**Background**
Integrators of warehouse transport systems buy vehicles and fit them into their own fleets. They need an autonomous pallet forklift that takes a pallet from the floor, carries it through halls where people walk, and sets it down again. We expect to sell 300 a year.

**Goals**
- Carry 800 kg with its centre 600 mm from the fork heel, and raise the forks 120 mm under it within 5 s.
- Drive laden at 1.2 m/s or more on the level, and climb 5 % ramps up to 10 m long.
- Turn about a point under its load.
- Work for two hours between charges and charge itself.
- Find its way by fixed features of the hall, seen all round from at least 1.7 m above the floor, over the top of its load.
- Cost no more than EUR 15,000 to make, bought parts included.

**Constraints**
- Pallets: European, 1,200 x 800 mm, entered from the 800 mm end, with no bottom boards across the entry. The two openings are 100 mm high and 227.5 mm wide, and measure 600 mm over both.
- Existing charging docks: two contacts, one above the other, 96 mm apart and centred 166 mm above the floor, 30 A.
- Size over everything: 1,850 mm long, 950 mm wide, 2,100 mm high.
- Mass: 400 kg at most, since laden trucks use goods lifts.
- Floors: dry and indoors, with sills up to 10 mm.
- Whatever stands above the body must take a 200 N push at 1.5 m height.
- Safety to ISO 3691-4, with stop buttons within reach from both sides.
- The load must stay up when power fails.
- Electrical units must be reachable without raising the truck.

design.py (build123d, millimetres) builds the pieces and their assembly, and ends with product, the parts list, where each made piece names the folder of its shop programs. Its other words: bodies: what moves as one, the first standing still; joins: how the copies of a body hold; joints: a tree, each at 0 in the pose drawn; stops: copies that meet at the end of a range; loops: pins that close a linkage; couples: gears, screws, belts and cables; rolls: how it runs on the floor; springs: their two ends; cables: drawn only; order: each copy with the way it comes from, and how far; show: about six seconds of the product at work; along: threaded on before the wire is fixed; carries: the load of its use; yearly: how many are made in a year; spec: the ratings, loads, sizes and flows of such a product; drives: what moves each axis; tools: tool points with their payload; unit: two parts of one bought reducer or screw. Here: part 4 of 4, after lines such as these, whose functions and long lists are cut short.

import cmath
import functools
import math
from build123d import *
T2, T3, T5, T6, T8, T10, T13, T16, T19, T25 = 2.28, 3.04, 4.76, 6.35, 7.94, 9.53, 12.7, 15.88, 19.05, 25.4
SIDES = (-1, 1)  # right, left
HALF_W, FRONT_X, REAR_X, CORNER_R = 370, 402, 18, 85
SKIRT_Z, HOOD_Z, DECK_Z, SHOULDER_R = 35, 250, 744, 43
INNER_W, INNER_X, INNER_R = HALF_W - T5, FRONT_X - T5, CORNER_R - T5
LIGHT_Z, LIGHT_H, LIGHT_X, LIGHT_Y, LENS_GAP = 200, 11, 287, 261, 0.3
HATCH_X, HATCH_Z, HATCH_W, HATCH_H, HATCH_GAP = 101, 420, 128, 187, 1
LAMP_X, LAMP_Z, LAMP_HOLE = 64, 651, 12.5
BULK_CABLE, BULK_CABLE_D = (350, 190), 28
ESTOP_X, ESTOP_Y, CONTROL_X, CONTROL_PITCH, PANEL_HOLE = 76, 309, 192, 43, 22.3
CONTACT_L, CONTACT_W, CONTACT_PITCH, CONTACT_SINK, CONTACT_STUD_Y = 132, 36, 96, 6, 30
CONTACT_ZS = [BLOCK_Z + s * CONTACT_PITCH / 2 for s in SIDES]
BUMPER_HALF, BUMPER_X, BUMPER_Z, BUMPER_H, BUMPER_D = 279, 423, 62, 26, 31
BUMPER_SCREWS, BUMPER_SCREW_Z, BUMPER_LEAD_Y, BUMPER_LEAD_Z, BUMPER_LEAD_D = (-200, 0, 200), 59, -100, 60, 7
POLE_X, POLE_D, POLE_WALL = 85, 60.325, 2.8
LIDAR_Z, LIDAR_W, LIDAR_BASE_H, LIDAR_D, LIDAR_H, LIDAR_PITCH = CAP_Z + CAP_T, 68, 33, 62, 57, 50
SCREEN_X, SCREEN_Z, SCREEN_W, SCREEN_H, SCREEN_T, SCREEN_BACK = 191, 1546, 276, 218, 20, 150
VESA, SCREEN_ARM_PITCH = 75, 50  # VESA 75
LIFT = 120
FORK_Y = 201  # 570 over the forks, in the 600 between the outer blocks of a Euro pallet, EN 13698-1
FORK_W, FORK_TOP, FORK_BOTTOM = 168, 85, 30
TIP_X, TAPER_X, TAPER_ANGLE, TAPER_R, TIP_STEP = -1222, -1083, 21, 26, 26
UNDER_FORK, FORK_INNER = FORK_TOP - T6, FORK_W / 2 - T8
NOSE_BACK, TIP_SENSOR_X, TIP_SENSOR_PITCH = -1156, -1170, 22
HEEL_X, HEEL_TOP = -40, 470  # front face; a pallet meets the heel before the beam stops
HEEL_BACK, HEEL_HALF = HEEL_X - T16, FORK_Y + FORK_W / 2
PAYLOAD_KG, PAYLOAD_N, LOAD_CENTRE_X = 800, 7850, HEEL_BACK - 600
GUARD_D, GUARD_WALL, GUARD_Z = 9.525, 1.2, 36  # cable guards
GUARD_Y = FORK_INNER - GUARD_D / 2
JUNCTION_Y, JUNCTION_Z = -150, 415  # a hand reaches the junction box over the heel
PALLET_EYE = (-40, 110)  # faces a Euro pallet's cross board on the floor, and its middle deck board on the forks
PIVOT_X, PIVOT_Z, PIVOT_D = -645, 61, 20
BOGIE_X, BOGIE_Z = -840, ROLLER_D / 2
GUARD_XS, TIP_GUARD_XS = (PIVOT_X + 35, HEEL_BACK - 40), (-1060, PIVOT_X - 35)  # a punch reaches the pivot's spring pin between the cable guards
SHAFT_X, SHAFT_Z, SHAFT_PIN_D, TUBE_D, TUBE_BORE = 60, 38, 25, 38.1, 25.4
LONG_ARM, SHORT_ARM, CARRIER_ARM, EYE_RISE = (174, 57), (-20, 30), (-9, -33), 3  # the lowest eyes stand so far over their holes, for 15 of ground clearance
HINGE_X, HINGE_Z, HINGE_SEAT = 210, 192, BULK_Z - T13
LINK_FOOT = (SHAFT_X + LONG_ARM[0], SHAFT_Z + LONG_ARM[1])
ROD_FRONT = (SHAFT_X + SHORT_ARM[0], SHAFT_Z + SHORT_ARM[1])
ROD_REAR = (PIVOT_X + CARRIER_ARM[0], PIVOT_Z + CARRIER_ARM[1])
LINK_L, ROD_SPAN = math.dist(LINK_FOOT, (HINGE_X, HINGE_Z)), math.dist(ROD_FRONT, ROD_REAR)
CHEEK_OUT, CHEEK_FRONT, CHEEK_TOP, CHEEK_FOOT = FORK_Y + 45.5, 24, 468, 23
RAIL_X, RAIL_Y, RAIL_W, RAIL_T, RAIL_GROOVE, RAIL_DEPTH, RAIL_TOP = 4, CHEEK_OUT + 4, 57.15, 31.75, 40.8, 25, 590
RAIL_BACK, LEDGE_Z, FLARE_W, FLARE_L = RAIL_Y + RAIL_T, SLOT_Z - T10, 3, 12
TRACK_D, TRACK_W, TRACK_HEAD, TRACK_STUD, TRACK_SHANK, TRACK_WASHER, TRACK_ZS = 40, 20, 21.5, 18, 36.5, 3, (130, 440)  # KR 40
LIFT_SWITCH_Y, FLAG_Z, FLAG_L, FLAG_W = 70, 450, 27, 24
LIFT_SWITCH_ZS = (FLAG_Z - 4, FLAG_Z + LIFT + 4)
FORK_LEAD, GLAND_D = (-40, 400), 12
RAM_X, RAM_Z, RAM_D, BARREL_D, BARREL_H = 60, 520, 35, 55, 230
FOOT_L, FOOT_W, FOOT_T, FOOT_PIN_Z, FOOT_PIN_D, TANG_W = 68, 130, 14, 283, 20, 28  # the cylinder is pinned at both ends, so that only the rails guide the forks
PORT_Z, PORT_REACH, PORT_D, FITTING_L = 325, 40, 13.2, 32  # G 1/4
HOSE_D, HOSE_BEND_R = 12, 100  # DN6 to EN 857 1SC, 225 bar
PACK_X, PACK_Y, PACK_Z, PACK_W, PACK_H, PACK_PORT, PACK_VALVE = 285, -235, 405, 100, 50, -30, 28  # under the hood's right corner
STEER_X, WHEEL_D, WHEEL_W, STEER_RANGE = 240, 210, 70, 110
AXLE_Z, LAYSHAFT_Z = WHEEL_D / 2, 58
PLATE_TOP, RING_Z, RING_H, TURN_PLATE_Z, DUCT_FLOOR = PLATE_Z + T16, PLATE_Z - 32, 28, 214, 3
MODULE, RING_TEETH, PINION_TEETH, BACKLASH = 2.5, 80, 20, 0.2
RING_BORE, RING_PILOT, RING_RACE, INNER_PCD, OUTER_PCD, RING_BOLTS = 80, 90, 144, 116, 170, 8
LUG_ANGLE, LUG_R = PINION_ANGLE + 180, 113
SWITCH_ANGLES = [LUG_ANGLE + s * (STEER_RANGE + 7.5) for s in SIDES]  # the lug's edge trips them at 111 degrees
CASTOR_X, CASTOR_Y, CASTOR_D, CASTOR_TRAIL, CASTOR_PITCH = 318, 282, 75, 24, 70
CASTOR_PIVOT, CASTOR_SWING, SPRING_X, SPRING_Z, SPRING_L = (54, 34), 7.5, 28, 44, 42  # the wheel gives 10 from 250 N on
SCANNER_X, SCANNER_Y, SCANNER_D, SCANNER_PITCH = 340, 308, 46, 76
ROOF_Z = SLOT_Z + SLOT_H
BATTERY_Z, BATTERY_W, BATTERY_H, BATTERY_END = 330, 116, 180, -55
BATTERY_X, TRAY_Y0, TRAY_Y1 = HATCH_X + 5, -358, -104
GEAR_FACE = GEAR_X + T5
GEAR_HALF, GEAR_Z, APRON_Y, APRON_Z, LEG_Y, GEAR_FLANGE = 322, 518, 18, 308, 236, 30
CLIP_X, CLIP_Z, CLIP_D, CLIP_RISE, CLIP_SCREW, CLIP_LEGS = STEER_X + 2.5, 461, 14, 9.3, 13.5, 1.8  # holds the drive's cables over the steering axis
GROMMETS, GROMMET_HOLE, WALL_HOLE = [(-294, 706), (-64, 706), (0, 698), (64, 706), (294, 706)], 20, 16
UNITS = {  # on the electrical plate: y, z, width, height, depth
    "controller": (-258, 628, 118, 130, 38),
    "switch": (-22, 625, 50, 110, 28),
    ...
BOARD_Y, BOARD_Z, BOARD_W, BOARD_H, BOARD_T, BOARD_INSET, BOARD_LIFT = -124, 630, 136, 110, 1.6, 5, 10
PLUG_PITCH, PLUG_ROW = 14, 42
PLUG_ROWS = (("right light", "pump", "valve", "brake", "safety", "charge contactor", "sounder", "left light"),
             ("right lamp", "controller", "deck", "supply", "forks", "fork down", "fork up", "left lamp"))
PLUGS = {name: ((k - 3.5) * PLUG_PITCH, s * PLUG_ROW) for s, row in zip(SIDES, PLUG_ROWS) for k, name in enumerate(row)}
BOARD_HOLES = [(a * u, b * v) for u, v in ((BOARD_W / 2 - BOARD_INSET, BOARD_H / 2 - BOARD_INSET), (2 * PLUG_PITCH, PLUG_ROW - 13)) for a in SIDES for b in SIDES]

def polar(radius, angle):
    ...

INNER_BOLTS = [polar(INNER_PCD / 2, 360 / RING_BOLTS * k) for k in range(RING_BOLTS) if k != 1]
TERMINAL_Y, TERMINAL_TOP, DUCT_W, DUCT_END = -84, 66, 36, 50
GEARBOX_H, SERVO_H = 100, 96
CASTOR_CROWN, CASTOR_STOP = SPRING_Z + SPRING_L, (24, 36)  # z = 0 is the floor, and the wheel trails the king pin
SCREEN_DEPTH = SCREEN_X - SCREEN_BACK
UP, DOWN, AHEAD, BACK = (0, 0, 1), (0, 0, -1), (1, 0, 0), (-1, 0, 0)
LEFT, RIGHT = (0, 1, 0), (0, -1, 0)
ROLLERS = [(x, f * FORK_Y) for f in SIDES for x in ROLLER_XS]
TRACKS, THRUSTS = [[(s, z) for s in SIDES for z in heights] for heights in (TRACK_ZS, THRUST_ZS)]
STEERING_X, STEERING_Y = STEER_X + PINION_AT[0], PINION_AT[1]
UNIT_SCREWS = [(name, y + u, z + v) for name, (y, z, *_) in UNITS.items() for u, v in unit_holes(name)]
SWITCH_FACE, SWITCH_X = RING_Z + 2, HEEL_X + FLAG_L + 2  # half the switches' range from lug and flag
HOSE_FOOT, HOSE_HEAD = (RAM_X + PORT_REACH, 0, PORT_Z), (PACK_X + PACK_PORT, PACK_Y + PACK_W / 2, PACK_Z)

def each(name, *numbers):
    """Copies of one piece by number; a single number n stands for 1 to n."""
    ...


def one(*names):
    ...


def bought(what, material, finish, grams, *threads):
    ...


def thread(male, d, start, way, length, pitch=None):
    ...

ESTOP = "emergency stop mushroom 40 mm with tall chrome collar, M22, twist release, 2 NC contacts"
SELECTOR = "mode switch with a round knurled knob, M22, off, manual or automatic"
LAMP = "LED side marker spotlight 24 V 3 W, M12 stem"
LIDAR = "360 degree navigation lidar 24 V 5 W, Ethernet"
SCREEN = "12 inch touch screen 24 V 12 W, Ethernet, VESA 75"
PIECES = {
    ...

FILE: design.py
    "Sounder": bought("warning sounder 24 V 2 W", "ABS", "black plastic", 70),
    "Scanner": bought("270 degree safety laser scanner 24 V 4 W, 3 m protective range, PL d: two safety outputs, warning output, 8 switched field sets, Ethernet", "PC", "#141416 plastic", 230),
    "LED strip": bought("flexible LED strip 24 V 2 W, red and green", "polyurethane", "#19e619 plastic", 12),
    "Safety edge": bought("pressure-sensitive safety edge 26 x 31 on aluminium rail, 558 long, closing contact with 8.2 kohm end resistor", "rubber EPDM", "black rubber", 380, *[thread(False, 5, (0, y, BUMPER_SCREW_Z - BUMPER_Z), AHEAD, 10) for y in BUMPER_SCREWS]),
    "Stop collar": bought(ESTOP, "zinc", "chrome", 40, thread(True, 22, (0, 0, 0), DOWN, 14, 1.5)),
    "Stop head": bought(ESTOP, "PA6", "#f01414 plastic", 14), "Stop contacts": bought(ESTOP, "PA6", "grey plastic", 28),
    "Push button": bought("stainless push button M22, momentary, 24 V 2 A", "stainless steel", "stainless steel", 35, thread(True, 22, (0, 0, 0), DOWN, 24, 1.5)),
    "Selector": bought(SELECTOR, "PA6", "black plastic", 35, thread(True, 22, (0, 0, 0), DOWN, 20, 1.5)), "Selector knob": bought(SELECTOR, "zinc", "chrome", 15),
    "Service socket": bought("panel socket RJ45 with dust cap, 22 mm", "PA6", "black plastic", 22, thread(True, 22, (0, 0, 0), DOWN, 28, 1.5)),
    "Side lamp": bought(LAMP, "aluminium", "chrome", 140, thread(True, 12, (0, 0, 0), DOWN, 16, 1.75)), "Side lamp lens": bought(LAMP, "PC", "#f4f4f4 plastic", 15),
    "Lidar": bought(LIDAR, "aluminium", "#d42a2a paint", 210, *[thread(False, 4, (a * LIDAR_PITCH / 2, b * LIDAR_PITCH / 2, 0), UP, 10) for a in SIDES for b in SIDES]),
    "Lidar window": bought(LIDAR, "PC", "#18181a plastic", 60), "Lidar cap": bought(LIDAR, "aluminium", "#d42a2a paint", 20),
    "Screen": bought(SCREEN, "aluminium", "#2a2a2c paint", 1750, *[thread(False, 4, (a * VESA / 2, b * VESA / 2, -SCREEN_DEPTH), UP, 10) for a in SIDES for b in SIDES]),
    "Screen glass": bought(SCREEN, "glass", "#9a9a9a plastic", 280), "Screen ports": bought(SCREEN, "aluminium", "aluminium", 12),
}

HANDS = ("right", "left")
ROLLER_NAMES = [f"{hand} {place} roller" for hand in HANDS for place in ("rear", "front")]
TRACK_NAMES = [f"{hand} {place} track roller" for hand in HANDS for place in ("lower", "upper")]


def pair(name, k):
    """The two copies that belong to the k-th fork or roller."""
    return each(name, 2 * k - 1, 2 * k)


def four(name, k):
    return pair(name, 2 * k - 1) + pair(name, 2 * k)


FORK_FRAME = one("Heel", "Ram blade", "Switch flag") + each("Pivot boss", 4) + [
    c for n in ("Fork top", "Fork side left", "Fork side right", "Fork nose", "Cable guard", "Tip guard", "Cheek", "Shaft boss") for c in each(n, 2)]
DRIVE_CASE = one("Drive case", "Drive cover", "Drive stator", "Drive brake", "Drive encoder", "Drive seal", "Layshaft bearing") + each("Wheel bearing", 2) + each("Motor bearing", 3)
BODIES = {
    "chassis": one("Bulkhead"),
    "forks": FORK_FRAME + [c for n in ("Track stud", "Track washer", "Track nut", "Thrust screw", "Thrust nut", "Tip screw", "Pivot spring pin") for c in each(n, 4)]
    + [c for n in ("Tip sensor", "Junction screw", "Shaft pin", "Shaft spring pin", "Pivot pin") for c in each(n, 2)]
    + one("Pallet eye", "Junction box", "Lift ram", "Ram pin", "Ram circlip") + ["Sensor nut-5"],
    "cylinder": one("Lift cylinder", "Hose fitting"),
    "cross shaft": one("Cross tube") + each("Lever", 4) + each("Shaft bush", 2) + each("Link pin", 4) + each("Link circlip", 4),
    "steered head": DRIVE_CASE + one("Slewing outer") + each("Outer bolt", RING_BOLTS),
    "drive wheel": one("Drive hub", "Drive tyre"), "layshaft": one("Drive layshaft"), "drive rotor": one("Drive rotor"),
    "steering pinion": one("Steering pinion", "Steering output", "Pinion key", "Pinion washer", "Pinion screw"), "steering rotor": one("Steering rotor"),
}
JOINTS = [
    {"name": "lift", "type": "slide", "on": "chassis", "moves": "forks", "at": [RAM_X, 0, RAM_Z], "axis": UP, "range": [0, LIFT]},
    {"name": "cross shaft", "type": "hinge", "on": "forks", "moves": "cross shaft", "at": [SHAFT_X, 0, SHAFT_Z], "axis": LEFT},
    {"name": "cylinder", "type": "hinge", "on": "chassis", "moves": "cylinder", "at": [RAM_X, 0, FOOT_PIN_Z], "axis": LEFT},
    {"name": "steering", "type": "hinge", "on": "chassis", "moves": "steered head", "at": [STEER_X, 0, RING_Z], "axis": UP, "range": [-STEER_RANGE, STEER_RANGE]},
    {"name": "steering pinion", "type": "hinge", "on": "chassis", "moves": "steering pinion", "at": [STEERING_X, STEERING_Y, PLATE_TOP], "axis": UP},
    {"name": "steering rotor", "type": "hinge", "on": "chassis", "moves": "steering rotor", "at": [STEERING_X, STEERING_Y, PLATE_TOP + GEARBOX_H], "axis": UP},
    {"name": "traction", "type": "hinge", "on": "steered head", "moves": "drive wheel", "at": [STEER_X, 0, AXLE_Z], "axis": LEFT},
    {"name": "layshaft", "type": "hinge", "on": "steered head", "moves": "layshaft", "at": [STEER_X, 50, AXLE_Z + LAYSHAFT_Z], "axis": LEFT},
    {"name": "drive rotor", "type": "hinge", "on": "steered head", "moves": "drive rotor", "at": [STEER_X, 0, AXLE_Z], "axis": LEFT},
]
LOOPS = [{"between": ["cylinder", "forks"], "type": "slot", "at": [RAM_X, 0, RAM_Z], "axis": LEFT, "along": UP}]
WHEELS = [["traction", "Drive tyre-1"]]


def hinge(name, on, x, y, z, members, axis=LEFT, **more):
    BODIES[name] = members
    JOINTS.append({"name": name, "type": "hinge", "on": on, "moves": name, "at": [x, y, z], "axis": axis, **more})


for k, (s, hand) in enumerate(zip(SIDES, HANDS), 1):
    y = s * FORK_Y
    hinge(f"{hand} link", "chassis", HINGE_X, y, HINGE_Z, [f"Swing link-{k}"] + each("Link bush", k + 2, k + 4))
    hinge(f"{hand} rod", "cross shaft", ROD_FRONT[0], y, ROD_FRONT[1], [f"{n}-{k}" for n in ("Pull rod", "Rod eye", "Rod head", "Rod locknut", "Link bush")] + pair("Rod bush", k))
    hinge(f"{hand} carrier", "forks", PIVOT_X, y, PIVOT_Z, pair("Carrier arm", k) + pair("Pivot bush", k) + pair("Bogie bush", k) + [f"{n}-{k}" for n in ("Carrier web", "Carrier pin", "Carrier circlip")])
    hinge(f"{hand} bogie", f"{hand} carrier", BOGIE_X, y, BOGIE_Z, pair("Bogie plate", k) + pair("Bogie pin", k) + pair("Bogie spring pin", k) + pair("Roller axle", k) + four("Axle spring pin", k)
          + four("Roller bearing inner", k) + four("Roller shim", k), range=[-8, 48], after={"lift": LIFT}, holds_by="load")  # the floor keeps it level
    hinge(f"{hand} castor", "chassis", CASTOR_X, s * CASTOR_Y, LEDGE_Z, [f"Castor fork-{k}"], axis=UP)
    hinge(f"{hand} castor arm", f"{hand} castor", CASTOR_X + CASTOR_PIVOT[0], s * CASTOR_Y, CASTOR_PIVOT[1], [f"Castor arm-{k}"], range=[0, CASTOR_SWING])
    hinge(f"{hand} castor wheel", f"{hand} castor arm", CASTOR_X - CASTOR_TRAIL, s * CASTOR_Y, CASTOR_D / 2, [f"Castor wheel-{k}"])
    WHEELS.append([f"{hand} castor wheel", f"Castor wheel-{k}"])
    LOOPS += [{"between": [f"{hand} link", "cross shaft"], "at": [LINK_FOOT[0], y, LINK_FOOT[1]], "axis": LEFT},
              {"between": [f"{hand} rod", f"{hand} carrier"], "at": [ROD_REAR[0], y, ROD_REAR[1]], "axis": LEFT}]
for k, (name, (x, y)) in enumerate(zip(ROLLER_NAMES, ROLLERS), 1):
    hinge(name, f"{name.split()[0]} bogie", x, y, BOGIE_Z, [f"Roller hub-{k}", f"Roller tyre-{k}"] + pair("Roller bearing outer", k))
    WHEELS.append([name, f"Roller tyre-{k}"])
for k, (name, (s, z)) in enumerate(zip(TRACK_NAMES, TRACKS), 1):
    hinge(name, "forks", RAIL_X, s * (CHEEK_OUT + TRACK_WASHER + TRACK_W / 2), z, [f"Track roller-{k}"])


def joined(how, first, *others):
    return [[first, other, how] for other in others]


def matched(how, firsts, seconds):
    return [[a, b, how] for a, b in zip(firsts, seconds)]


def twice(names):
    return [name for name in names for _ in SIDES]


WALLS = one("Right wall", "Left wall")
JOINS = [  # MAG fillets; at the forks' roots, the rods' eyes, the deck's edges and beside the front panel they are butt welds, dressed flush where they show
    *joined("weld", "Bulkhead-1", *WALLS, *one("Rear wall", "Front frame", "Battery tray", "Battery stop", "Pump bracket"), *each("Guide rail", 2), *each("Drive pad", 2)),
    *matched("weld", twice(each("Hinge plate", 2)), each("Hinge lug", 4)),
    *joined("weld", "Rear wall-1", *WALLS, "Deck-1", *each("Seat rib", 2), *each("Guide rail", 2)),
    *joined("weld", "Deck-1", *WALLS), *joined("weld", "Front frame-1", *WALLS), *joined("weld", "Pole seat-1", *each("Seat rib", 2)),
    *joined("weld", "Battery tray-1", *one("Battery guide", "Battery stop")),
    *[join for name in ("Slot floor", "Slot roof", "Hood tab") for join in matched("weld", WALLS, each(name, 2))],
    *[join for name in ("Slot wall", "Beam stop", "Guide rail") for join in matched("weld", each("Slot floor", 2), each(name, 2))],
    *matched("weld", each("Slot wall", 2), each("Slot roof", 2)),
    *joined("weld", "Heel-1", *one("Ram blade", "Switch flag"), *[c for n in ("Fork top", "Fork side left", "Fork side right", "Cheek") for c in each(n, 2)]),
    *[join for name in ("Fork side left", "Fork side right", "Fork nose") for join in matched("weld", each("Fork top", 2), each(name, 2))],
    *matched("weld", ["Fork side right-1", "Fork side left-1", "Fork side right-2", "Fork side left-2"], each("Pivot boss", 4)),
    *matched("weld", 2 * ["Fork side left-1", "Fork side right-2"], each("Cable guard", 2) + each("Tip guard", 2)), *matched("weld", each("Cheek", 2), each("Shaft boss", 2)),
    *joined("weld", "Cross tube-1", *each("Lever", 4)), *matched("weld", each("Pull rod", 2), each("Rod eye", 2)),
    *matched("weld", twice(each("Carrier web", 2)), each("Carrier arm", 4)),
    *joined("weld", "Pinion guard-1", "Drive plate-1", "Guard floor-1"), *joined("weld", "Electrical plate-1", "Cable arm-1"),
    *joined("weld", "Pole-1", "Pole flange-1", "Head floor-1", *each("Screen arm", 2)), *joined("weld", "Head floor-1", "Head box-1"),
    *joined("weld", "Screen plate-1", *each("Screen arm", 2)),
    *joined("press", "Cross tube-1", *each("Shaft bush", 2)), *matched("press", each("Drive pad", 2), each("Pad dowel", 2)),
    *matched("press", each("Rod eye", 2) + 2 * each("Swing link", 2), each("Link bush", 6)), *matched("press", twice(each("Rod head", 2)), each("Rod bush", 4)),
    *matched("press", each("Carrier arm", 4), each("Pivot bush", 4)), *matched("press", each("Carrier arm", 4), each("Bogie bush", 4)),
    *matched("press", each("Bogie plate", 4), each("Bogie spring pin", 4)), *matched("press", twice(each("Roller hub", 4)), each("Roller bearing outer", 8)),
    *matched("press", each("Pivot boss", 4), each("Pivot spring pin", 4)), *matched("press", each("Shaft boss", 2), each("Shaft spring pin", 2)),
    *matched("press", twice(each("Roller axle", 4)), each("Axle spring pin", 8)), *joined("press", "Drive plate-1", *each("Stop dowel", 2)),
    *matched("press", 2 * each("Lever", 2, 3) + each("Hinge lug", 2, 3), each("Link pin", 6)), *matched("press", each("Carrier arm", 1, 4), each("Carrier pin", 2)),
    *joined("press", "Lift ram-1", "Ram pin-1"), *joined("press", "Bulkhead-1", *each("Cable bush", 2)),
    *matched("overmould", each("Roller tyre", 4), each("Roller hub", 4)),
    *matched("snap", each("Link pin", 6) + each("Carrier pin", 2) + one("Ram pin"), each("Link circlip", 6) + each("Carrier circlip", 2) + one("Ram circlip")),
    *joined("snap", "Electrical plate-1", *each("Grommet", len(GROMMETS))), *matched("snap", one("Pole", "Front panel"), each("Wall grommet", 2)),
    *matched("glue", WALLS, each("LED strip", 2)), *matched("glue", each("LED strip", 2), each("Light lens", 2)),
]

# ---------------------------------------------------------------- Cables and hose
BEND = 3.3  # bend radius in diameters
RED, DARK, ORANGE, SIGNAL, NET = "red rubber", "black rubber", "#e8721c rubber", "grey rubber", "#2c8c4a rubber"
LOW_TRUNK, HIGH_TRUNK, LANE_X = 538, 702, 214  # two looms cross in front of the electrical plate; the ties that lace them and the leads' plugs aren't drawn
PLUG_X = GEAR_FACE + BOARD_LIFT + BOARD_T
_, FORK_GROMMET, POLE_GROMMET, _, _ = GROMMETS
SAFETY_TERMINALS = ("right stop", "left stop", "right scanner", "left scanner", "reset", "selector", "board", "bumper", "drives", "encoders", "main contactor", "precharge")
FUSE_WAYS = ("charge", "converter", "precharge", "traction", "steering", "pump")


def cable(d, finish, *way, bend=BEND):
    """Straight runs between corners, which are bent; a name in the way says which body holds the corners after it."""
    body, corners = "chassis", []
    for item in way:
        if isinstance(item, str):
            body = item
        else:
            corners.append((body, Vector(item)))
    runs = [(b - a).normalized() for (_, a), (_, b) in zip(corners, corners[1:])]
    through = [(*corners[0], runs[0])]
    for (body, corner), before, after in zip(corners[1:], runs, runs[1:]):
        reach = bend * d * math.tan(math.radians(before.get_angle(after)) / 2)
        through += [(body, corner - before * reach, before), (body, corner + after * reach, after)] if reach > 0.1 else [(body, corner, after)]
    through.append((*corners[-1], runs[-1]))
    return {"d": d, "finish": finish, "through": [[body, [round(v, 2) for v in at], [round(v, 4) for v in run]] for body, at, run in through]}


def stud(name, rise, x):
    """From the tip of a unit's stud out to x."""
    y, z, _, _, depth = UNITS[name]
    return (GEAR_FACE + depth + 12, y, z + rise), (x, y, z + rise)


def port(name, across, z):
    """From a terminal under a unit, or on top of it, straight to the height z."""
    y, middle, _, height, depth = UNITS[name]
    x = GEAR_FACE + depth - 14
    return (x, y + across, middle + math.copysign(height / 2 - 11, z - middle)), (x, y + across, z)


def back(points):
    return reversed(points)


def front(name, across, rise, x):
    """From a terminal on the front of a unit out to x."""
    y, z, _, _, depth = UNITS[name]
    return (GEAR_FACE + depth, y + across, z + rise), (x, y + across, z + rise)


def fused(way, x):
    """From a way of the fuse box out to x: on one side those of the live bus, on the other those behind the main contactor."""
    bus, k = divmod(FUSE_WAYS.index(way), 3)
    return front("branch fuses", 22 * SIDES[bus], 26 * (1 - k), x)


def loom(d, start, k, high, y, way):
    """From start into the k-th place of a loom, along it to y, and on from there; "z" and "x" stand for that place."""
    x, z = LANE_X + 5 * (k % 4), (HIGH_TRUNK + 4 * (k // 4) if high else LOW_TRUNK + 5 * (k // 4))
    corners = [start, (x, *start[1:]), (x, start[1], z), (x, y, z)]
    return cable(d, SIGNAL, *corners, *[p if isinstance(p, str) else tuple({"x": x, "z": z}.get(c, c) for c in p) for p in way])


def lead(name, d, y, *way):
    """From a plug of the safety board, along the nearer loom."""
    u, v = PLUGS[name]
    return loom(d, (PLUG_X, BOARD_Y + u, BOARD_Z + v), PLUG_ROWS[v > 0].index(name), v > 0, y, way)


def safety_terminal(name):
    row, k = divmod(SAFETY_TERMINALS.index(name), 6)
    return front("safety controller", 12 * (k - 2) - 4 * row, 24 - 48 * row, LANE_X)


def safe_lead(name, d, y, *way, high=False):
    """From a keyed terminal block of the safety controller, along a loom."""
    return loom(d, safety_terminal(name)[0], SAFETY_TERMINALS.index(name) % 8 + 4 * (not high), high, y, way)


def spare_turn(x, y):
    """The corners of a slack turn under the cable clip, which winds up and unwinds with the steering."""
    shares = [k / 10 for k in range(11)]
    bulges = [polar(SPARE_R * math.sin(math.pi * t) ** 2, 360 * (t - 0.5)) for t in shares]
    return [(x + u, y + v, SPARE_TOP - SPARE_H * t) for t, (u, v) in zip(shares, bulges)]


def link(d, finish, first, second, x):
    """Between two terminals on top of units, or under them, by way of x."""
    (_, y0, z0), (_, y1, z1) = first[1], second[1]
    return cable(d, finish, *first, (x, y0, z0), (x, y1, z1), *back(second))


# Rails
#   51.2 V, 100 A  battery > fuse > isolator > main contactor and the fuse box's live bus; return over the negative bar (16 mm2, d 7)
#   51.2 V, live   fuse box > converter (10 A fuse, 4 mm2), precharge unit (5 A, 1.5 mm2), which fills the drives at 2.3 A before the main contactor shuts
#   51.2 V, cut    main contactor > fuse box > traction drive (60 A, 10 mm2), steering drive (25 A, 4 mm2), pump contactor (40 A, 6 mm2);
#                  the drives' peaks are phase currents: they draw 55 and 15 A from the battery, the pump 22 A
#   51.2 V, 30 A   charging plates > charge diode > charge contactor, which is shut only at the dock > fuse box (40 A); the diode keeps the battery off the plates
#   24 V, 10 A     converter > navigation controller (0.7 A), network switch with screen, lidar and radio by PoE (1 A), the drives' logic (0.6 A),
#                  safety board (4 A) with its loads and the safety controller, which feeds the scanners
#   5 V, 0.1 A     on the safety board, for its processor
# Stops, all made by the safety controller
#   stop buttons                  two pulse-tested channels each; bumper: 8.2 kohm input. Torque off, brake on, main contactor open; latched until reset
#   scanners                      warning field: slow down. Protective field: the drive ramps down at 0.5 m/s2, then torque off and brake on; the main
#                                 contactor stays shut, and the truck goes on 2 s after the field clears
#   field sets                    chosen by speed and steering angle from the drives' encoder outputs: 2.2 m at 1.33 m/s; under 0.3 m/s a short one for
#                                 the dock, for pallets and for manual mode, with the bumper in front
#   outputs                       two channels of safe torque off to each drive; main contactor, with its mirror contact; precharge unit; the board's two
#                                 force-guided relays, which feed brake, pump and valve, with their break contacts and that feed read back
# Loads and inputs
#   traction motor and encoder    traction drive, through the middle of the slewing ring
#   traction brake                safety board "brake", the same way; it grips when unpowered, and holds the laden truck on its rated 5 % slope
#   steering motor and encoder    steering drive; both steering switches go to its limit inputs
#   pump motor, lowering valve    safety board "pump" (coil of the pump's contactor) and "valve"
#   charge contactor              safety board, with its mirror contact
#   lift switches                 safety board "fork down" and "fork up"
#   tip sensors, pallet eye       junction box on the heel > safety board "forks", in a hanging loop; the tip leads plug in at both ends, at the box
#                                 with screw-terminal plugs that are fitted after threading
#   buttons and selector          start: safety board "deck"; reset and selector: safety controller; the selector's second pole wakes the battery
#   lamps, light strips, sounder  safety board; no two of its plugs are alike
#   lidar, scanners, screen, radio, service sockets, both controllers    network switch
#   drives and battery            navigation controller, by CAN; safety board: by RS-485
SOCKET_X, SOCKET_Y, SOCKET_Z = BATTERY_X + 42, BATTERY_END + 12, HATCH_Z + 40
LUG_X, LUG_Y, RISER = FRONT_X - 9.2, CONTACT_STUD_Y + 22, BULK_CABLE
PUMP_X, PUMP_Y, PUMP_Z = PACK_X - 22, PACK_Y - 58, PACK_Z + PACK_H / 2 + 70  # the terminals of the pump's contactor
CHANNEL_Z, BOX_Z = TURN_PLATE_Z + DUCT_FLOOR + 5, AXLE_Z + TERMINAL_TOP
SPARE_R, SPARE_TOP, SPARE_H = 32, CLIP_Z - 14, 170
SERVO_Z, TIP_Z, GUARD_WAY = PLATE_TOP + GEARBOX_H + SERVO_H, UNDER_FORK - T16 - 5.5, FORK_Y - GUARD_Y
BOX_X, BOX_FOOT, BOX_TOP, CLIP_Y = HEEL_X + 10, JUNCTION_Z - 15, JUNCTION_Z + 15, APRON_Y - CLIP_RISE


def from_box(y):
    """Out of a socket on top of the junction box, over, and down the heel."""
    return (BOX_X, y, BOX_TOP), (BOX_X, y, BOX_TOP + 30), (BOX_X + 22, y, BOX_TOP + 30), (BOX_X + 22, y, BOX_FOOT - 10), (BOX_X - 7, y, BOX_FOOT - 50)


CABLES = [
    cable(HOSE_D, DARK, "cylinder", (HOSE_FOOT[0] + FITTING_L, 0, PORT_Z), "chassis", (238, 0, PORT_Z), (HOSE_HEAD[0], -99, PACK_Z), (HOSE_HEAD[0], HOSE_HEAD[1] + FITTING_L, PACK_Z),
          bend=HOSE_BEND_R / HOSE_D),  # hose, DN6

    cable(7, RED, (SOCKET_X, SOCKET_Y, SOCKET_Z + 18), (SOCKET_X, -15, SOCKET_Z + 18), (200, -15, SOCKET_Z + 18), *back(stud("fuse", 18, 200))),
    cable(7, RED, *stud("fuse", -18, 208), *back(stud("isolator", -18, 208))),
    cable(7, RED, *stud("isolator", 18, 222), *back(stud("main contactor", 18, 222))),
    cable(7, DARK, (SOCKET_X, SOCKET_Y, SOCKET_Z - 18), (SOCKET_X, -15, SOCKET_Z - 18), (196, -15, SOCKET_Z - 18), (196, 230, 428), *back(stud("negative bar", 18, 196))),
    cable(7, RED, *stud("isolator", 18, 212), (212, 92, 440), *back(stud("branch fuses", 18, 212))),
    cable(7, RED, *stud("main contactor", -18, 224), *back(stud("branch fuses", -18, 224))),
    cable(6, RED, *fused("traction", 206), (206, 232, 440), (206, 232, 520), *back(port("traction drive", -36, 520))),
    cable(6, DARK, *stud("negative bar", 6, 214), (214, 312, 522), *back(port("traction drive", 44, 522))),
    cable(4, RED, *fused("steering", 212), (212, 198, 526), *back(port("steering drive", 30, 526))),

    cable(4, DARK, *stud("negative bar", -6, 204), (204, 226, 440), (204, 226, 516), (204, 188, 516), *back(port("steering drive", 20, 516))),
    cable(5, RED, *fused("pump", 233), (233, 184, 556), (233, PUMP_Y - 10, 556), (233, PUMP_Y - 10, PUMP_Z + 15), (PUMP_X, PUMP_Y - 10, PUMP_Z + 15)),
    cable(5, DARK, *stud("negative bar", -6, 238), (238, 236, 440), (238, 236, 561), (236, PUMP_Y, 561), (236, PUMP_Y, PUMP_Z + 15), (PUMP_X, PUMP_Y, PUMP_Z + 15)),
    cable(4, RED, *fused("converter", 200), (200, 96, 450), (200, 70, 530), *back(port("converter", -18, 530))),
    cable(4, DARK, *stud("negative bar", -6, 190), (190, 232, 430), (190, 232, 530), (190, 80, 530), *back(port("converter", -8, 530))),
    cable(3, RED, *fused("precharge", 198), (198, 140, 324), (198, 216, 324), *back(front("precharge", 0, -20, 198))),
    cable(3, RED, *front("precharge", 0, 20, 208), *back(stud("main contactor", -18, 208))),
    cable(7, RED, *fused("charge", 232), *back(stud("charge contactor", 18, 232))),
    cable(7, RED, *stud("charge diode", 18, 222), *back(stud("charge contactor", -18, 222))),
    cable(7, RED, (LUG_X, LUG_Y, CONTACT_ZS[1]), (LUG_X, 80, CONTACT_ZS[1]), (RISER[0] + 5, 130, 196), (RISER[0] + 5, RISER[1], 196), (RISER[0] + 5, RISER[1], 330), *back(stud("charge diode", -18, 260))),
    cable(7, DARK, (LUG_X, LUG_Y, CONTACT_ZS[0]), (LUG_X, 80, CONTACT_ZS[0]), (RISER[0] + 8, 140, CONTACT_ZS[0]), (RISER[0] - 5, RISER[1], CONTACT_ZS[0] + 20), (RISER[0] - 5, RISER[1], 310),
          *back(stud("negative bar", -18, 270))),

    cable(9, ORANGE, *port("traction drive", -10, 522), (STEER_X + 14, 258, 522), (STEER_X, CLIP_Y, 522), *spare_turn(STEER_X, CLIP_Y),
          "steered head", (STEER_X, CLIP_Y, CHANNEL_Z), (STEER_X, TERMINAL_Y, CHANNEL_Z), (STEER_X, TERMINAL_Y, BOX_Z)),
    cable(5, NET, *port("traction drive", 12, 532), (STEER_X + 20, 280, 532), (STEER_X + 7, CLIP_Y, 532), *spare_turn(STEER_X + 7, CLIP_Y),
          "steered head", (STEER_X + 7, CLIP_Y, CHANNEL_Z), (STEER_X + 10, -75, CHANNEL_Z), (STEER_X + 10, -121, 176), (STEER_X + 10, -121, AXLE_Z + 28)),
    lead("brake", 3, CLIP_Y + 5.2, (STEER_X + 3.8, CLIP_Y + 5.2, 490), *spare_turn(STEER_X + 3.8, CLIP_Y + 5.2),
         "steered head", (STEER_X, 18, CHANNEL_Z), (STEER_X, 104, CHANNEL_Z), (STEER_X, 104, AXLE_Z + 51.5)),
    cable(6, ORANGE, *port("steering drive", -8, 512), (256, 160, 512), (256, STEERING_Y, 512), (256, STEERING_Y, SERVO_Z - 16), (STEERING_X - 42, STEERING_Y, SERVO_Z - 16)),
    cable(4, NET, *port("steering drive", -18, 556), (274, 150, 556), (274, STEERING_Y, 556), (274, STEERING_Y, SERVO_Z + 12), (STEERING_X - 27, STEERING_Y, SERVO_Z + 12)),
    *[cable(3, SIGNAL, *port("steering drive", across, 562), (246, 168 + across, 562), (246, y, 562), (246, y, 430), (STEER_X + x, y, 350), (STEER_X + x, y, SWITCH_FACE + 52))
      for across, (x, y) in zip((-26, -32), [polar(LUG_R, a) for a in SWITCH_ANGLES])],

    *[safe_lead(f"{hand} stop", 4, s * 297, (180, s * 297, "z"), (150, s * 297, HIGH_TRUNK + 4), (ESTOP_X + 10, s * 297, HIGH_TRUNK + 4), high=True) for s, hand in zip(SIDES, HANDS)],
    *[safe_lead(f"{hand} scanner", 6, s * 326, ("x", s * 326, 420), (SCANNER_X, s * SCANNER_Y, 290), (SCANNER_X, s * SCANNER_Y, ROOF_Z + T3 + 50)) for s, hand in zip(SIDES, HANDS)],
    safe_lead("bumper", 4, -120, (RISER[0], -120, 470), (RISER[0], -RISER[1], 320), (RISER[0], -RISER[1], BUMPER_LEAD_Z), (RISER[0] + 10, BUMPER_LEAD_Y, BUMPER_LEAD_Z), (BUMPER_X, BUMPER_LEAD_Y, BUMPER_LEAD_Z)),
    *[safe_lead(name, 3, y, ("x", y, 680), (CONTROL_X, y, 680), (CONTROL_X, y, DECK_Z - drop)) for name, y, drop in (("reset", -CONTROL_PITCH, 36), ("selector", -4, 40))],
    *[safe_lead(way, 4, UNITS[name][0] + across, *back(port(name, across, LOW_TRUNK + 5)))
      for way, name, across in (("drives", "steering drive", 6), ("drives", "traction drive", -24), ("encoders", "steering drive", 0), ("encoders", "traction drive", 28))],
    safe_lead("main contactor", 4, UNITS["main contactor"][0] - 14, *back(port("main contactor", -14, LOW_TRUNK + 10))),
    cable(3, SIGNAL, *safety_terminal("precharge"), *back(front("precharge", 0, 0, LANE_X))),
    lead("safety", 6, safety_terminal("board")[0][1], ("x", *safety_terminal("board")[0][1:]), safety_terminal("board")[0]),

    *[lead(f"{hand} lamp", 3, s * 292, (180, s * 292, "z"), (150, s * 292, HIGH_TRUNK + 1), (112, s * 292, HIGH_TRUNK + 1), (112, s * 292, LAMP_Z), (LAMP_X, s * 325, LAMP_Z), (LAMP_X, s * (HALF_W - 16), LAMP_Z)) for s, hand in zip(SIDES, HANDS)],
    *[lead(f"{hand} light", 4, s * 334, ("x", s * 334, 420), (LIGHT_X + 4, s * 340, 290), (LIGHT_X + 4, s * 340, LIGHT_Z + 5), (LIGHT_X + 4, s * (INNER_W - 2.5), LIGHT_Z + 5)) for s, hand in zip(SIDES, HANDS)],
    lead("pump", 3, PUMP_Y + 10, ("x", PUMP_Y + 10, PUMP_Z - 10), (PUMP_X, PUMP_Y + 10, PUMP_Z - 10)),
    lead("valve", 3, -100, (PACK_X + PACK_VALVE, -100, 470), (PACK_X + PACK_VALVE, -100, PACK_Z), (PACK_X + PACK_VALVE, PACK_Y + PACK_W / 2 + 50, PACK_Z)),
    lead("charge contactor", 4, UNITS["charge contactor"][0] - 14, *back(port("charge contactor", -14, LOW_TRUNK + 5))),
    lead("sounder", 4, 318, ("x", 318, 335), (190, 292, 335), *back(port("sounder", 13, 335))),
    lead("supply", 4, 92, *back(port("converter", 4, HIGH_TRUNK + 4))),
    lead("controller", 4, -215, *back(port("controller", 43, HIGH_TRUNK))),
    *[lead(name, 3, y, (x, y, "z"), (x, LIFT_SWITCH_Y, z), (SWITCH_X + 52, LIFT_SWITCH_Y, z)) for name, x, y, z in zip(("fork down", "fork up"), (116, 110), (62, 67), LIFT_SWITCH_ZS)],
    cable(3, SIGNAL, (CONTROL_X, -2 * CONTROL_PITCH, DECK_Z - 36), (CONTROL_X, -2 * CONTROL_PITCH, BOARD_Z + PLUG_ROW), (CONTROL_X, BOARD_Y + PLUGS["deck"][0], BOARD_Z + PLUG_ROW),
          (PLUG_X, BOARD_Y + PLUGS["deck"][0], BOARD_Z + PLUG_ROW)),

    lead("forks", 4, FORK_GROMMET[0], (104, FORK_GROMMET[0], "z"), (104, FORK_LEAD[0], 580), (104, *FORK_LEAD), (-8, *FORK_LEAD), (-8, FORK_LEAD[0], 240),
         "forks", (BOX_X, JUNCTION_Y + 26, 240), (BOX_X, JUNCTION_Y + 26, BOX_FOOT)),
    *[cable(3, SIGNAL, "forks", *start, (BOX_X - 7, s * GUARD_WAY, GUARD_Z), (TIP_GUARD_XS[0] - 15, s * GUARD_WAY, GUARD_Z), (TIP_SENSOR_X + 45, s * FORK_Y, TIP_Z), (TIP_SENSOR_X + 19, s * FORK_Y, TIP_Z))
      for s, start in ((-1, from_box(-GUARD_WAY)), (1, [*from_box(JUNCTION_Y + 7), (BOX_X - 7, JUNCTION_Y + 7, 220), (BOX_X - 7, GUARD_WAY, 220)]))],
    cable(3, SIGNAL, "forks", *from_box(JUNCTION_Y - 7), (BOX_X - 7, JUNCTION_Y - 7, 200), (HEEL_X + 28, JUNCTION_Y - 7, PALLET_EYE[1]), (HEEL_X + 28, *PALLET_EYE), (HEEL_BACK + 29, *PALLET_EYE)),

    *[cable(5, NET, *port("switch", 8 * s, 551), (207, UNITS["switch"][0] + 8 * s, 551), (207, s * 332, 551), (207, s * 332, 420), (SCANNER_X - 14, s * SCANNER_Y, 290),
            (SCANNER_X - 14, s * SCANNER_Y, ROOF_Z + T3 + 50)) for s in SIDES],
    cable(4, NET, *front("switch", -12, -30, 202), (202, 32, 520), *back(front("safety controller", -40, 0, 202))),
    cable(5, NET, (POLE_X, 0, LIDAR_Z), (POLE_X, 0, LIDAR_Z - 100), (POLE_X - 8, -3, LIDAR_Z - 200), (POLE_X - 8, -3, POLE_GROMMET[1]), *back(port("switch", 19, POLE_GROMMET[1]))),
    cable(5, NET, (SCREEN_BACK, 0, SCREEN_Z), (POLE_X + 8, 0, SCREEN_Z), (POLE_X + 8, 2, POLE_GROMMET[1]), *back(port("switch", 23, POLE_GROMMET[1]))),
    *[cable(4, NET, (CONTROL_X, k * CONTROL_PITCH, DECK_Z - 28), (CONTROL_X, k * CONTROL_PITCH, 665 - 12 * k), (CONTROL_X, -14, 665 - 12 * k), (GEAR_FACE + 28, -14, 665 - 12 * k)) for k in (1, 2)],
    link(4, NET, port("switch", -16, 556), port("controller", 36, 556), 189),
    cable(4, NET, *port("switch", 16, 562), *back(port("radio", 0, 562))),
    link(3, RED, port("converter", 6, 566), port("switch", 0, 566), 180),
    link(3, RED, port("converter", 16, 562), port("controller", 22, 562), 192),
    cable(3, RED, *port("converter", 22, 696), *back(port("steering drive", -20, 696))),
    cable(3, RED, *port("steering drive", 20, 696), *back(port("traction drive", -30, 696))),
    link(3, SIGNAL, port("controller", 8, 552), port("steering drive", 13, 552), 198),
    cable(3, SIGNAL, *port("steering drive", 35, 558), *back(port("traction drive", -44, 558))),
    cable(3, SIGNAL, *port("controller", -6, 528), (176, -24, 528), (176, -24, SOCKET_Z), (SOCKET_X, -24, SOCKET_Z), (SOCKET_X, SOCKET_Y, SOCKET_Z)),
    cable(3, SIGNAL, (CONTROL_X + 5, 0, DECK_Z - 40), (CONTROL_X + 5, 0, 682), (238, -30, 660), (238, -30, SOCKET_Z + 9), (SOCKET_X, -30, SOCKET_Z + 9), (SOCKET_X, SOCKET_Y, SOCKET_Z + 9)),
]

# ---------------------------------------------------------------- Order of assembly
def put(copies, way=None, travel=0, **more):
    return {"put": [copies] if isinstance(copies, str) else copies, **({"from": way, "travel": travel} if way else {}), **more}


def group(name, *steps):
    return {"group": name, "steps": list(steps)}


def sideways(names, travel, sign=1):
    """Copies that alternate between right and left, each from its own side; with sign -1, from the other."""
    return [put(names[k::2], (0, sign * s, 0), travel) for k, s in enumerate(SIDES)]


def unit(k, *names):
    return [f"{name}-{k}" for name in names]


def roller(k):
    return group(f"roller {k}", put(f"Roller hub-{k}"), put(f"Roller tyre-{k}", in_place="poured"),
                 *[put(unit(n, "Roller bearing inner", "Roller bearing outer"), (0, s, 0), 20) for n, s in zip((2 * k - 1, 2 * k), SIDES)],
                 put(f"Roller axle-{k}", LEFT, 90), *sideways(pair("Roller shim", k), 15))


def fork_linkage(k):
    """The groups that go into one fork."""
    first, second = pair("Bogie plate", k)
    return [
        roller(2 * k - 1), roller(2 * k),
        group(f"bogie {k}", put(first), *[put(f"@roller {n}", LEFT, 15) for n in (2 * k - 1, 2 * k)], put(second, LEFT, 15), put(four("Axle spring pin", k), UP, 40)),
        group(f"carrier {k}", put(f"Carrier web-{k}"), *sideways(pair("Carrier arm", k), 10), *sideways(pair("Pivot bush", k), 20), *sideways(pair("Bogie bush", k), 20),
              put(f"@bogie {k}", UP, 70), *sideways(pair("Bogie pin", k), 30), put(pair("Bogie spring pin", k), UP, 40)),
        group(f"rod {k}", put(f"Pull rod-{k}"), put(f"Rod eye-{k}", UP, 40), put(f"Link bush-{k}", LEFT, 25), put(f"Rod locknut-{k}", ROD_BACK, 40), put(f"Rod head-{k}", ROD_BACK, 35),
              *sideways(pair("Rod bush", k), 20)),
        group(f"hinge {k}", put(f"Hinge plate-{k}"), put(pair("Hinge lug", k), DOWN, 10)),
        group(f"link {k}", put(f"Swing link-{k}"), put(each("Link bush", k + 2, k + 4), LEFT, 25), put(f"@hinge {k}", UP, 45),
              put(f"Link pin-{k + 4}", (0, -SIDES[k - 1], 0), 50), put(f"Link circlip-{k + 4}", (0, SIDES[k - 1], 0), 10)),
    ]


ROD_BACK = [(ROD_REAR[0] - ROD_FRONT[0]) / ROD_SPAN, 0, (ROD_REAR[1] - ROD_FRONT[1]) / ROD_SPAN]
SOUNDER_SCREWS = [f"Unit screw-{k}" for k, (name, *_) in enumerate(UNIT_SCREWS, 1) if name == "sounder"]  # the sounder stands over the leg screws, and goes on after them
ORDER = [
    put("Heel-1"), put(one("Ram blade", "Switch flag") + each("Cheek", 2), AHEAD, 20), *sideways(each("Shaft boss", 2), 10),
    put(each("Fork side left", 2), BACK, 20), put(each("Fork side right", 2), BACK, 20),
    put(each("Pivot boss", 4) + each("Cable guard", 2) + each("Tip guard", 2), UP, 60), put(each("Fork top", 2), UP, 20), put(each("Fork nose", 2), BACK, 80),
    *fork_linkage(1), *fork_linkage(2),
    group("linkage", put("Cross tube-1"), *sideways(each("Lever", 2, 3), 55), *sideways(each("Lever", 1, 4), 25), *sideways(each("Shaft bush", 2), 30),
          *[step for k in (1, 2) for step in (put(f"@rod {k}", BACK, 60), put(f"@link {k}", UP, 60))],
          *sideways(each("Link pin", 4), 50, -1), *sideways(each("Link circlip", 4), 10),
          *[put(f"@carrier {k}", BACK, 80) for k in (1, 2)], *sideways(each("Carrier pin", 2), 130), *sideways(each("Carrier circlip", 2), 10, -1)),
    put("@linkage", DOWN, 220), *sideways(each("Pivot pin", 2), 170), put(each("Pivot spring pin", 4), UP, 45),
    *sideways(each("Shaft pin", 2), 75), put(each("Shaft spring pin", 2), UP, 45),
    *sideways(each("Track washer", 1, 3, 2, 4), 5), *[put(unit(k, "Track stud", "Track roller"), (0, s, 0), 40) for k, (s, _) in enumerate(TRACKS, 1)],
    *[step for name, travel in (("Track nut", 20), ("Thrust screw", 55), ("Thrust nut", 20)) for step in sideways(each(name, 1, 3, 2, 4), travel, -1)],
    put(each("Tip sensor", 2), DOWN, 30), put(each("Tip screw", 4), UP, 35),
    put(one("Pallet eye", "Junction box"), AHEAD, 30), put(each("Junction screw", 2) + ["Sensor nut-5"], AHEAD, 20),

    group("body",
          put("Bulkhead-1"), put(each("Drive pad", 2) + one("Pump bracket", "Battery stop"), UP, 10), put(each("Guide rail", 2), BACK, 40), put("Rear wall-1", BACK, 50),
          put(each("Seat rib", 2), AHEAD, 10), put("Pole seat-1", AHEAD, 120), put("Battery tray-1", UP, 10), put(one("Battery guide", "Front frame"), AHEAD, 10),
          *[step for name in ("Slot floor", "Slot wall", "Slot roof") for step in sideways(each(name, 2), 60)],
          *sideways(WALLS, 220), put(each("Hood tab", 2), AHEAD, 50), put(each("Beam stop", 2), BACK, 20), put("Deck-1", UP, 20), put(each("Cable bush", 2) + each("Pad dowel", 2), UP, 35),
          *[put(unit(k, "Castor plate", "Castor fork", "Castor arm", "Castor spring", "Castor wheel"), DOWN, 80) for k in (1, 2)], put(each("Castor screw", 8), DOWN, 110),
          *[step for k, s in enumerate(SIDES, 1) for step in (put(f"LED strip-{k}", path=[[-8, -8 * s, 0], [0, 0, 70]]), put(f"Light lens-{k}", (1, s, 0), 20))],
          put(each("Scanner", 2), path=[[0, 0, 108], [130, 0, 0]]), put(each("Scanner screw", 4), UP, 10),
          *[put(unit(k, "Stop collar", "Stop head"), UP, 20) for k in (1, 2)], put(each("Panel nut", 2), DOWN, 15), put(each("Stop contacts", 2), DOWN, 10),
          *[put(unit(k, "Side lamp", "Side lamp lens"), (0, s, 0), 20) for k, s in enumerate(SIDES, 1)], *sideways(each("Lamp nut", 2), 15, -1)),
    put("@body", UP, 550), put(each("Hinge screw", 4), UP, 40),  # the thrust screws are now set to the rails, and locked
    put(one("Cylinder foot", "Lift cylinder", "Lift ram"), path=[[120, 0, 0], [0, 0, 20], [300, 0, 0]]), put(each("Cylinder screw", 4), UP, 300),
    put("Hose fitting-1", AHEAD, 15), put("Cable gland-1", AHEAD, 8),
    put("Ram pin-1", LEFT, 60), put("Ram circlip-1", RIGHT, 10), put(each("Proximity switch", 3, 4), AHEAD, 40), put(each("Sensor nut", 3, 4), AHEAD, 25),

    group("drive plate", put("Drive plate-1"), put("Pinion guard-1", DOWN, 10), put("Guard floor-1", DOWN, 10),
          put(each("Stop dowel", 2), UP, 65), put(each("Proximity switch", 2), UP, 50), put(each("Sensor nut", 2), UP, 15)),
    group("drive", put(DRIVE_CASE + one("Drive hub", "Drive tyre", "Drive layshaft", "Drive rotor")), put(one("Slewing inner", "Slewing outer"), UP, 10),
          put(each("Outer bolt", RING_BOLTS), UP, 45), put("@drive plate", UP, 60), put(each("Inner bolt", len(INNER_BOLTS)), UP, 35)),
    put("@drive", path=[[0, 0, 266], [300, 0, 0]]), put(each("Pad screw", 4), UP, 35),
    group("electrics", put("Electrical plate-1"), put("Cable arm-1", AHEAD, 10), put(each("Grommet", len(GROMMETS)), AHEAD, 10), put(each("Board standoff", len(BOARD_HOLES)), AHEAD, 10),
          put(one("Navigation controller", "Network switch", "Radio", "Converter", "Steering drive", "Traction drive", "Isolator", "Fuse", "Main contactor", "Charge contactor",
                  "Safety controller", "Branch fuses", "Precharge unit", "Charge diode", "Negative bar", "Safety board"), AHEAD, 10),
          put(each("Unit screw", len(UNIT_SCREWS) - len(SOUNDER_SCREWS)) + each("Board screw", len(BOARD_HOLES)), AHEAD, 12)),
    put(each("Leg shim", 2), UP, 5), put("@electrics", path=[[125, 0, 0], [0, 0, 15], [170, 0, 0]]), put(each("Rib screw", 2), AHEAD, 15), put(each("Deck screw", 2) + each("Leg screw", 2), UP, 20),
    put("Sounder-1", AHEAD, 10), put(SOUNDER_SCREWS, AHEAD, 12), put("Cable clip-1", RIGHT, 10), put("Clip screw-1", RIGHT, 12),
    put(each("Push button", 2) + each("Service socket", 2), UP, 45), put(one("Selector", "Selector knob"), UP, 45), put(each("Panel nut", 3, 4, 5, 6, 7), DOWN, 40),
    group("steering", put(one("Steering gearbox", "Steering output", "Steering motor", "Steering rotor", "Steering encoder")), put("Pinion key-1", AHEAD, 10),
          put("Steering pinion-1", DOWN, 30), put("Pinion washer-1", DOWN, 5), put("Pinion screw-1", DOWN, 20)),
    put("@steering", UP, 60), put(each("Gearbox screw", 4), UP, 25),
    group("pump", put("Pump block-1"), put("Pump motor-1", UP, 15), put("Oil tank-1", DOWN, 15), put(each("Pack screw", 4), DOWN, 20), put(each("Pack screw", 5, 6, 7, 8), UP, 20),
          put("Hose fitting-2", LEFT, 15)),
    put("@pump", path=[[0, 0, 15], [200, 0, 0]]), put(each("Pump screw", 2), RIGHT, 30),
    put("Battery-1", RIGHT, 340), put(each("Battery screw", 2), AHEAD, 15), put("Hatch-1", RIGHT, 10), put(each("Hatch screw", 2), RIGHT, 15),

    group("lidar", put("Lidar plate-1"), put(one("Lidar", "Lidar window", "Lidar cap"), UP, 10), put(each("Lidar screw", 4), DOWN, 25)),
    group("pole", put("Pole flange-1"), put("Pole-1", UP, 10), put(each("Screen arm", 2), AHEAD, 20), put("Screen plate-1", AHEAD, 10), put("Head floor-1", UP, 10), put("Head box-1", UP, 20),
          put("Wall grommet-1", path=[[10, 0, 0], [0, 70, 0]]), put(each("Lidar spacer", 4), UP, 60), put("@lidar", UP, 20), put(each("Spacer screw", 4), path=[[0, 0, -80], [-130, 0, 0]]),
          put(one("Screen", "Screen glass", "Screen ports"), AHEAD, 10), put(each("Screen screw", 4), BACK, 15)),
    put("@pole", UP, 30), put(each("Flange screw", 4), UP, 30),
    group("contacts", put("Charging block-1"), put(each("Block sleeve", 2), AHEAD, 25), put(each("Charging plate", 2), AHEAD, 10), put(each("Contact stud", 2), AHEAD, 40), put(each("Stud nut", 2), BACK, 15)),
    group("charger", put("Front panel-1"), put("@contacts", AHEAD, 20), put("Wall grommet-2", AHEAD, 10), put(each("Block screw", 2), AHEAD, 40),
          *[put(each(name, 2), BACK, 15) for name in ("Block nut", "Ring terminal", "Terminal nut")]),
    put("@charger", AHEAD, 20), put(each("Panel screw", 4), AHEAD, 15),
    group("bumper", put("Bumper bracket-1"), put("Safety edge-1", AHEAD, 10), put(each("Edge screw", 3), BACK, 15)),
    put("@bumper", AHEAD, 10), put(each("Bumper screw", 2), AHEAD, 20),
    put("Hood-1", AHEAD, 260), *sideways(each("Hood sleeve", 2), 6), *sideways(each("Hood screw", 2), 15),
]


def swing(pivot, arm, anchor, reach):
    """How far an arm (x + i z) has to turn about its pivot for its end to lie so far from the anchor, as a unit number."""
    gap = anchor - pivot
    return cmath.rect(1, cmath.phase(gap / arm) - math.acos((abs(arm) ** 2 + abs(gap) ** 2 - reach ** 2) / (2 * abs(arm) * abs(gap))))


def lifted(height):
    shaft = complex(SHAFT_X, SHAFT_Z)
    lever = swing(shaft + 1j * height, complex(*LONG_ARM), complex(HINGE_X, HINGE_Z), LINK_L)
    carrier = swing(complex(PIVOT_X, PIVOT_Z), complex(*CARRIER_ARM), shaft + complex(*SHORT_ARM) * lever, ROD_SPAN)
    return {"move": {"lift": height, **{f"{hand} bogie": round(math.degrees(cmath.phase(carrier)), 2) for hand in HANDS}}, "seconds": 0.3, "steady": True}


product = {
    "name": "Driverless pallet truck",
    "yearly": 300,
    "pieces": PIECES,
    "bodies": BODIES,
    "joins": JOINS,
    "joints": JOINTS,
    "loops": LOOPS,
    "stops": [{"joint": "lift", "at": at, "between": one("Lift ram", "Lift cylinder")} for at in (0, LIFT)]
    + [{"joint": f"{hand} castor arm", "at": at, "between": unit(k, "Castor arm", "Castor fork")} for k, hand in enumerate(HANDS, 1) for at in (0, CASTOR_SWING)],
    "couples": [
        {"follows": "steering pinion", "drive": "steering", "ratio": -RING_TEETH / PINION_TEETH, "between": one("Steering pinion", "Slewing outer")},
        {"follows": "steering rotor", "drive": "steering pinion", "ratio": 100, "between": one("Steering rotor", "Steering output"), "unit": True},
        {"follows": "layshaft", "drive": "traction", "ratio": 71 / 13, "between": one("Drive layshaft", "Drive hub"), "unit": True},
        {"follows": "drive rotor", "drive": "layshaft", "ratio": -95 / 21, "between": one("Drive rotor", "Drive layshaft"), "unit": True},
    ],
    "springs": [{"copy": f"Castor spring-{k}", "from": [f"{hand} castor arm", [CASTOR_X + SPRING_X, s * CASTOR_Y, SPRING_Z]], "to": [f"{hand} castor", [CASTOR_X + SPRING_X, s * CASTOR_Y, CASTOR_CROWN]]}
                for k, (s, hand) in enumerate(zip(SIDES, HANDS), 1)],
    "drives": [
        {"joint": "lift", "by": one("Lift cylinder", "Lift ram"), "rated": 10300, "peak": 11500, "speed": 42, "brake": True},  # 107 bar on the 35 mm ram, relief at 120; its brake is the check valve
        {"joint": "steering", "by": one("Steering motor", "Steering rotor"), "rated": 200, "peak": 320, "speed": 45, "brake": False},  # the gearbox's rating x 4
        {"joint": "traction", "by": one("Drive stator", "Drive rotor"), "rated": 72, "peak": 200, "speed": 728, "brake": True},  # 3.2 N m x 24.7 x 0.92; 1.33 m/s
    ],
    "tools": [{"on": "Fork top-1", "at": [LOAD_CENTRE_X, 0, FORK_TOP], "payload_kg": PAYLOAD_KG}],
    "carries": [{"on": each("Fork top", 2), "newtons": PAYLOAD_N}],
    "rolls": {"along": AHEAD, "wheels": WHEELS, "driven_by": "traction"},
    "cables": CABLES,
    "order": ORDER,
    "show": [
        {"move": {"traction": -330}, "seconds": 1.5},
        *[lifted(LIFT * k / 4) for k in (1, 2, 3, 4)],
        {"move": {"traction": 200}, "seconds": 1.8},
        {"move": {"steering": 90}, "seconds": 0.8},
        {"move": {"steering": -90}, "seconds": 1},
        {"move": {"steering": 0}, "seconds": 0.6},
        *[lifted(LIFT * k / 4) for k in (3, 2, 1, 0)],
    ],
    "spec": {
        "grams": 340000,
        "size": [BUMPER_X + BUMPER_D - TIP_X, None, LIDAR_Z + LIDAR_H],
        "volts": 51.2, "watts": 2300,
        "loads": [{"on": f"Fork top-{k}", "newtons": PAYLOAD_N / 2, "way": DOWN, "at": [LOAD_CENTRE_X, s * FORK_Y, FORK_TOP]} for k, s in enumerate(SIDES, 1)],
        "mates": [["Screen plate-1", "VESA 75"]],
    },
}
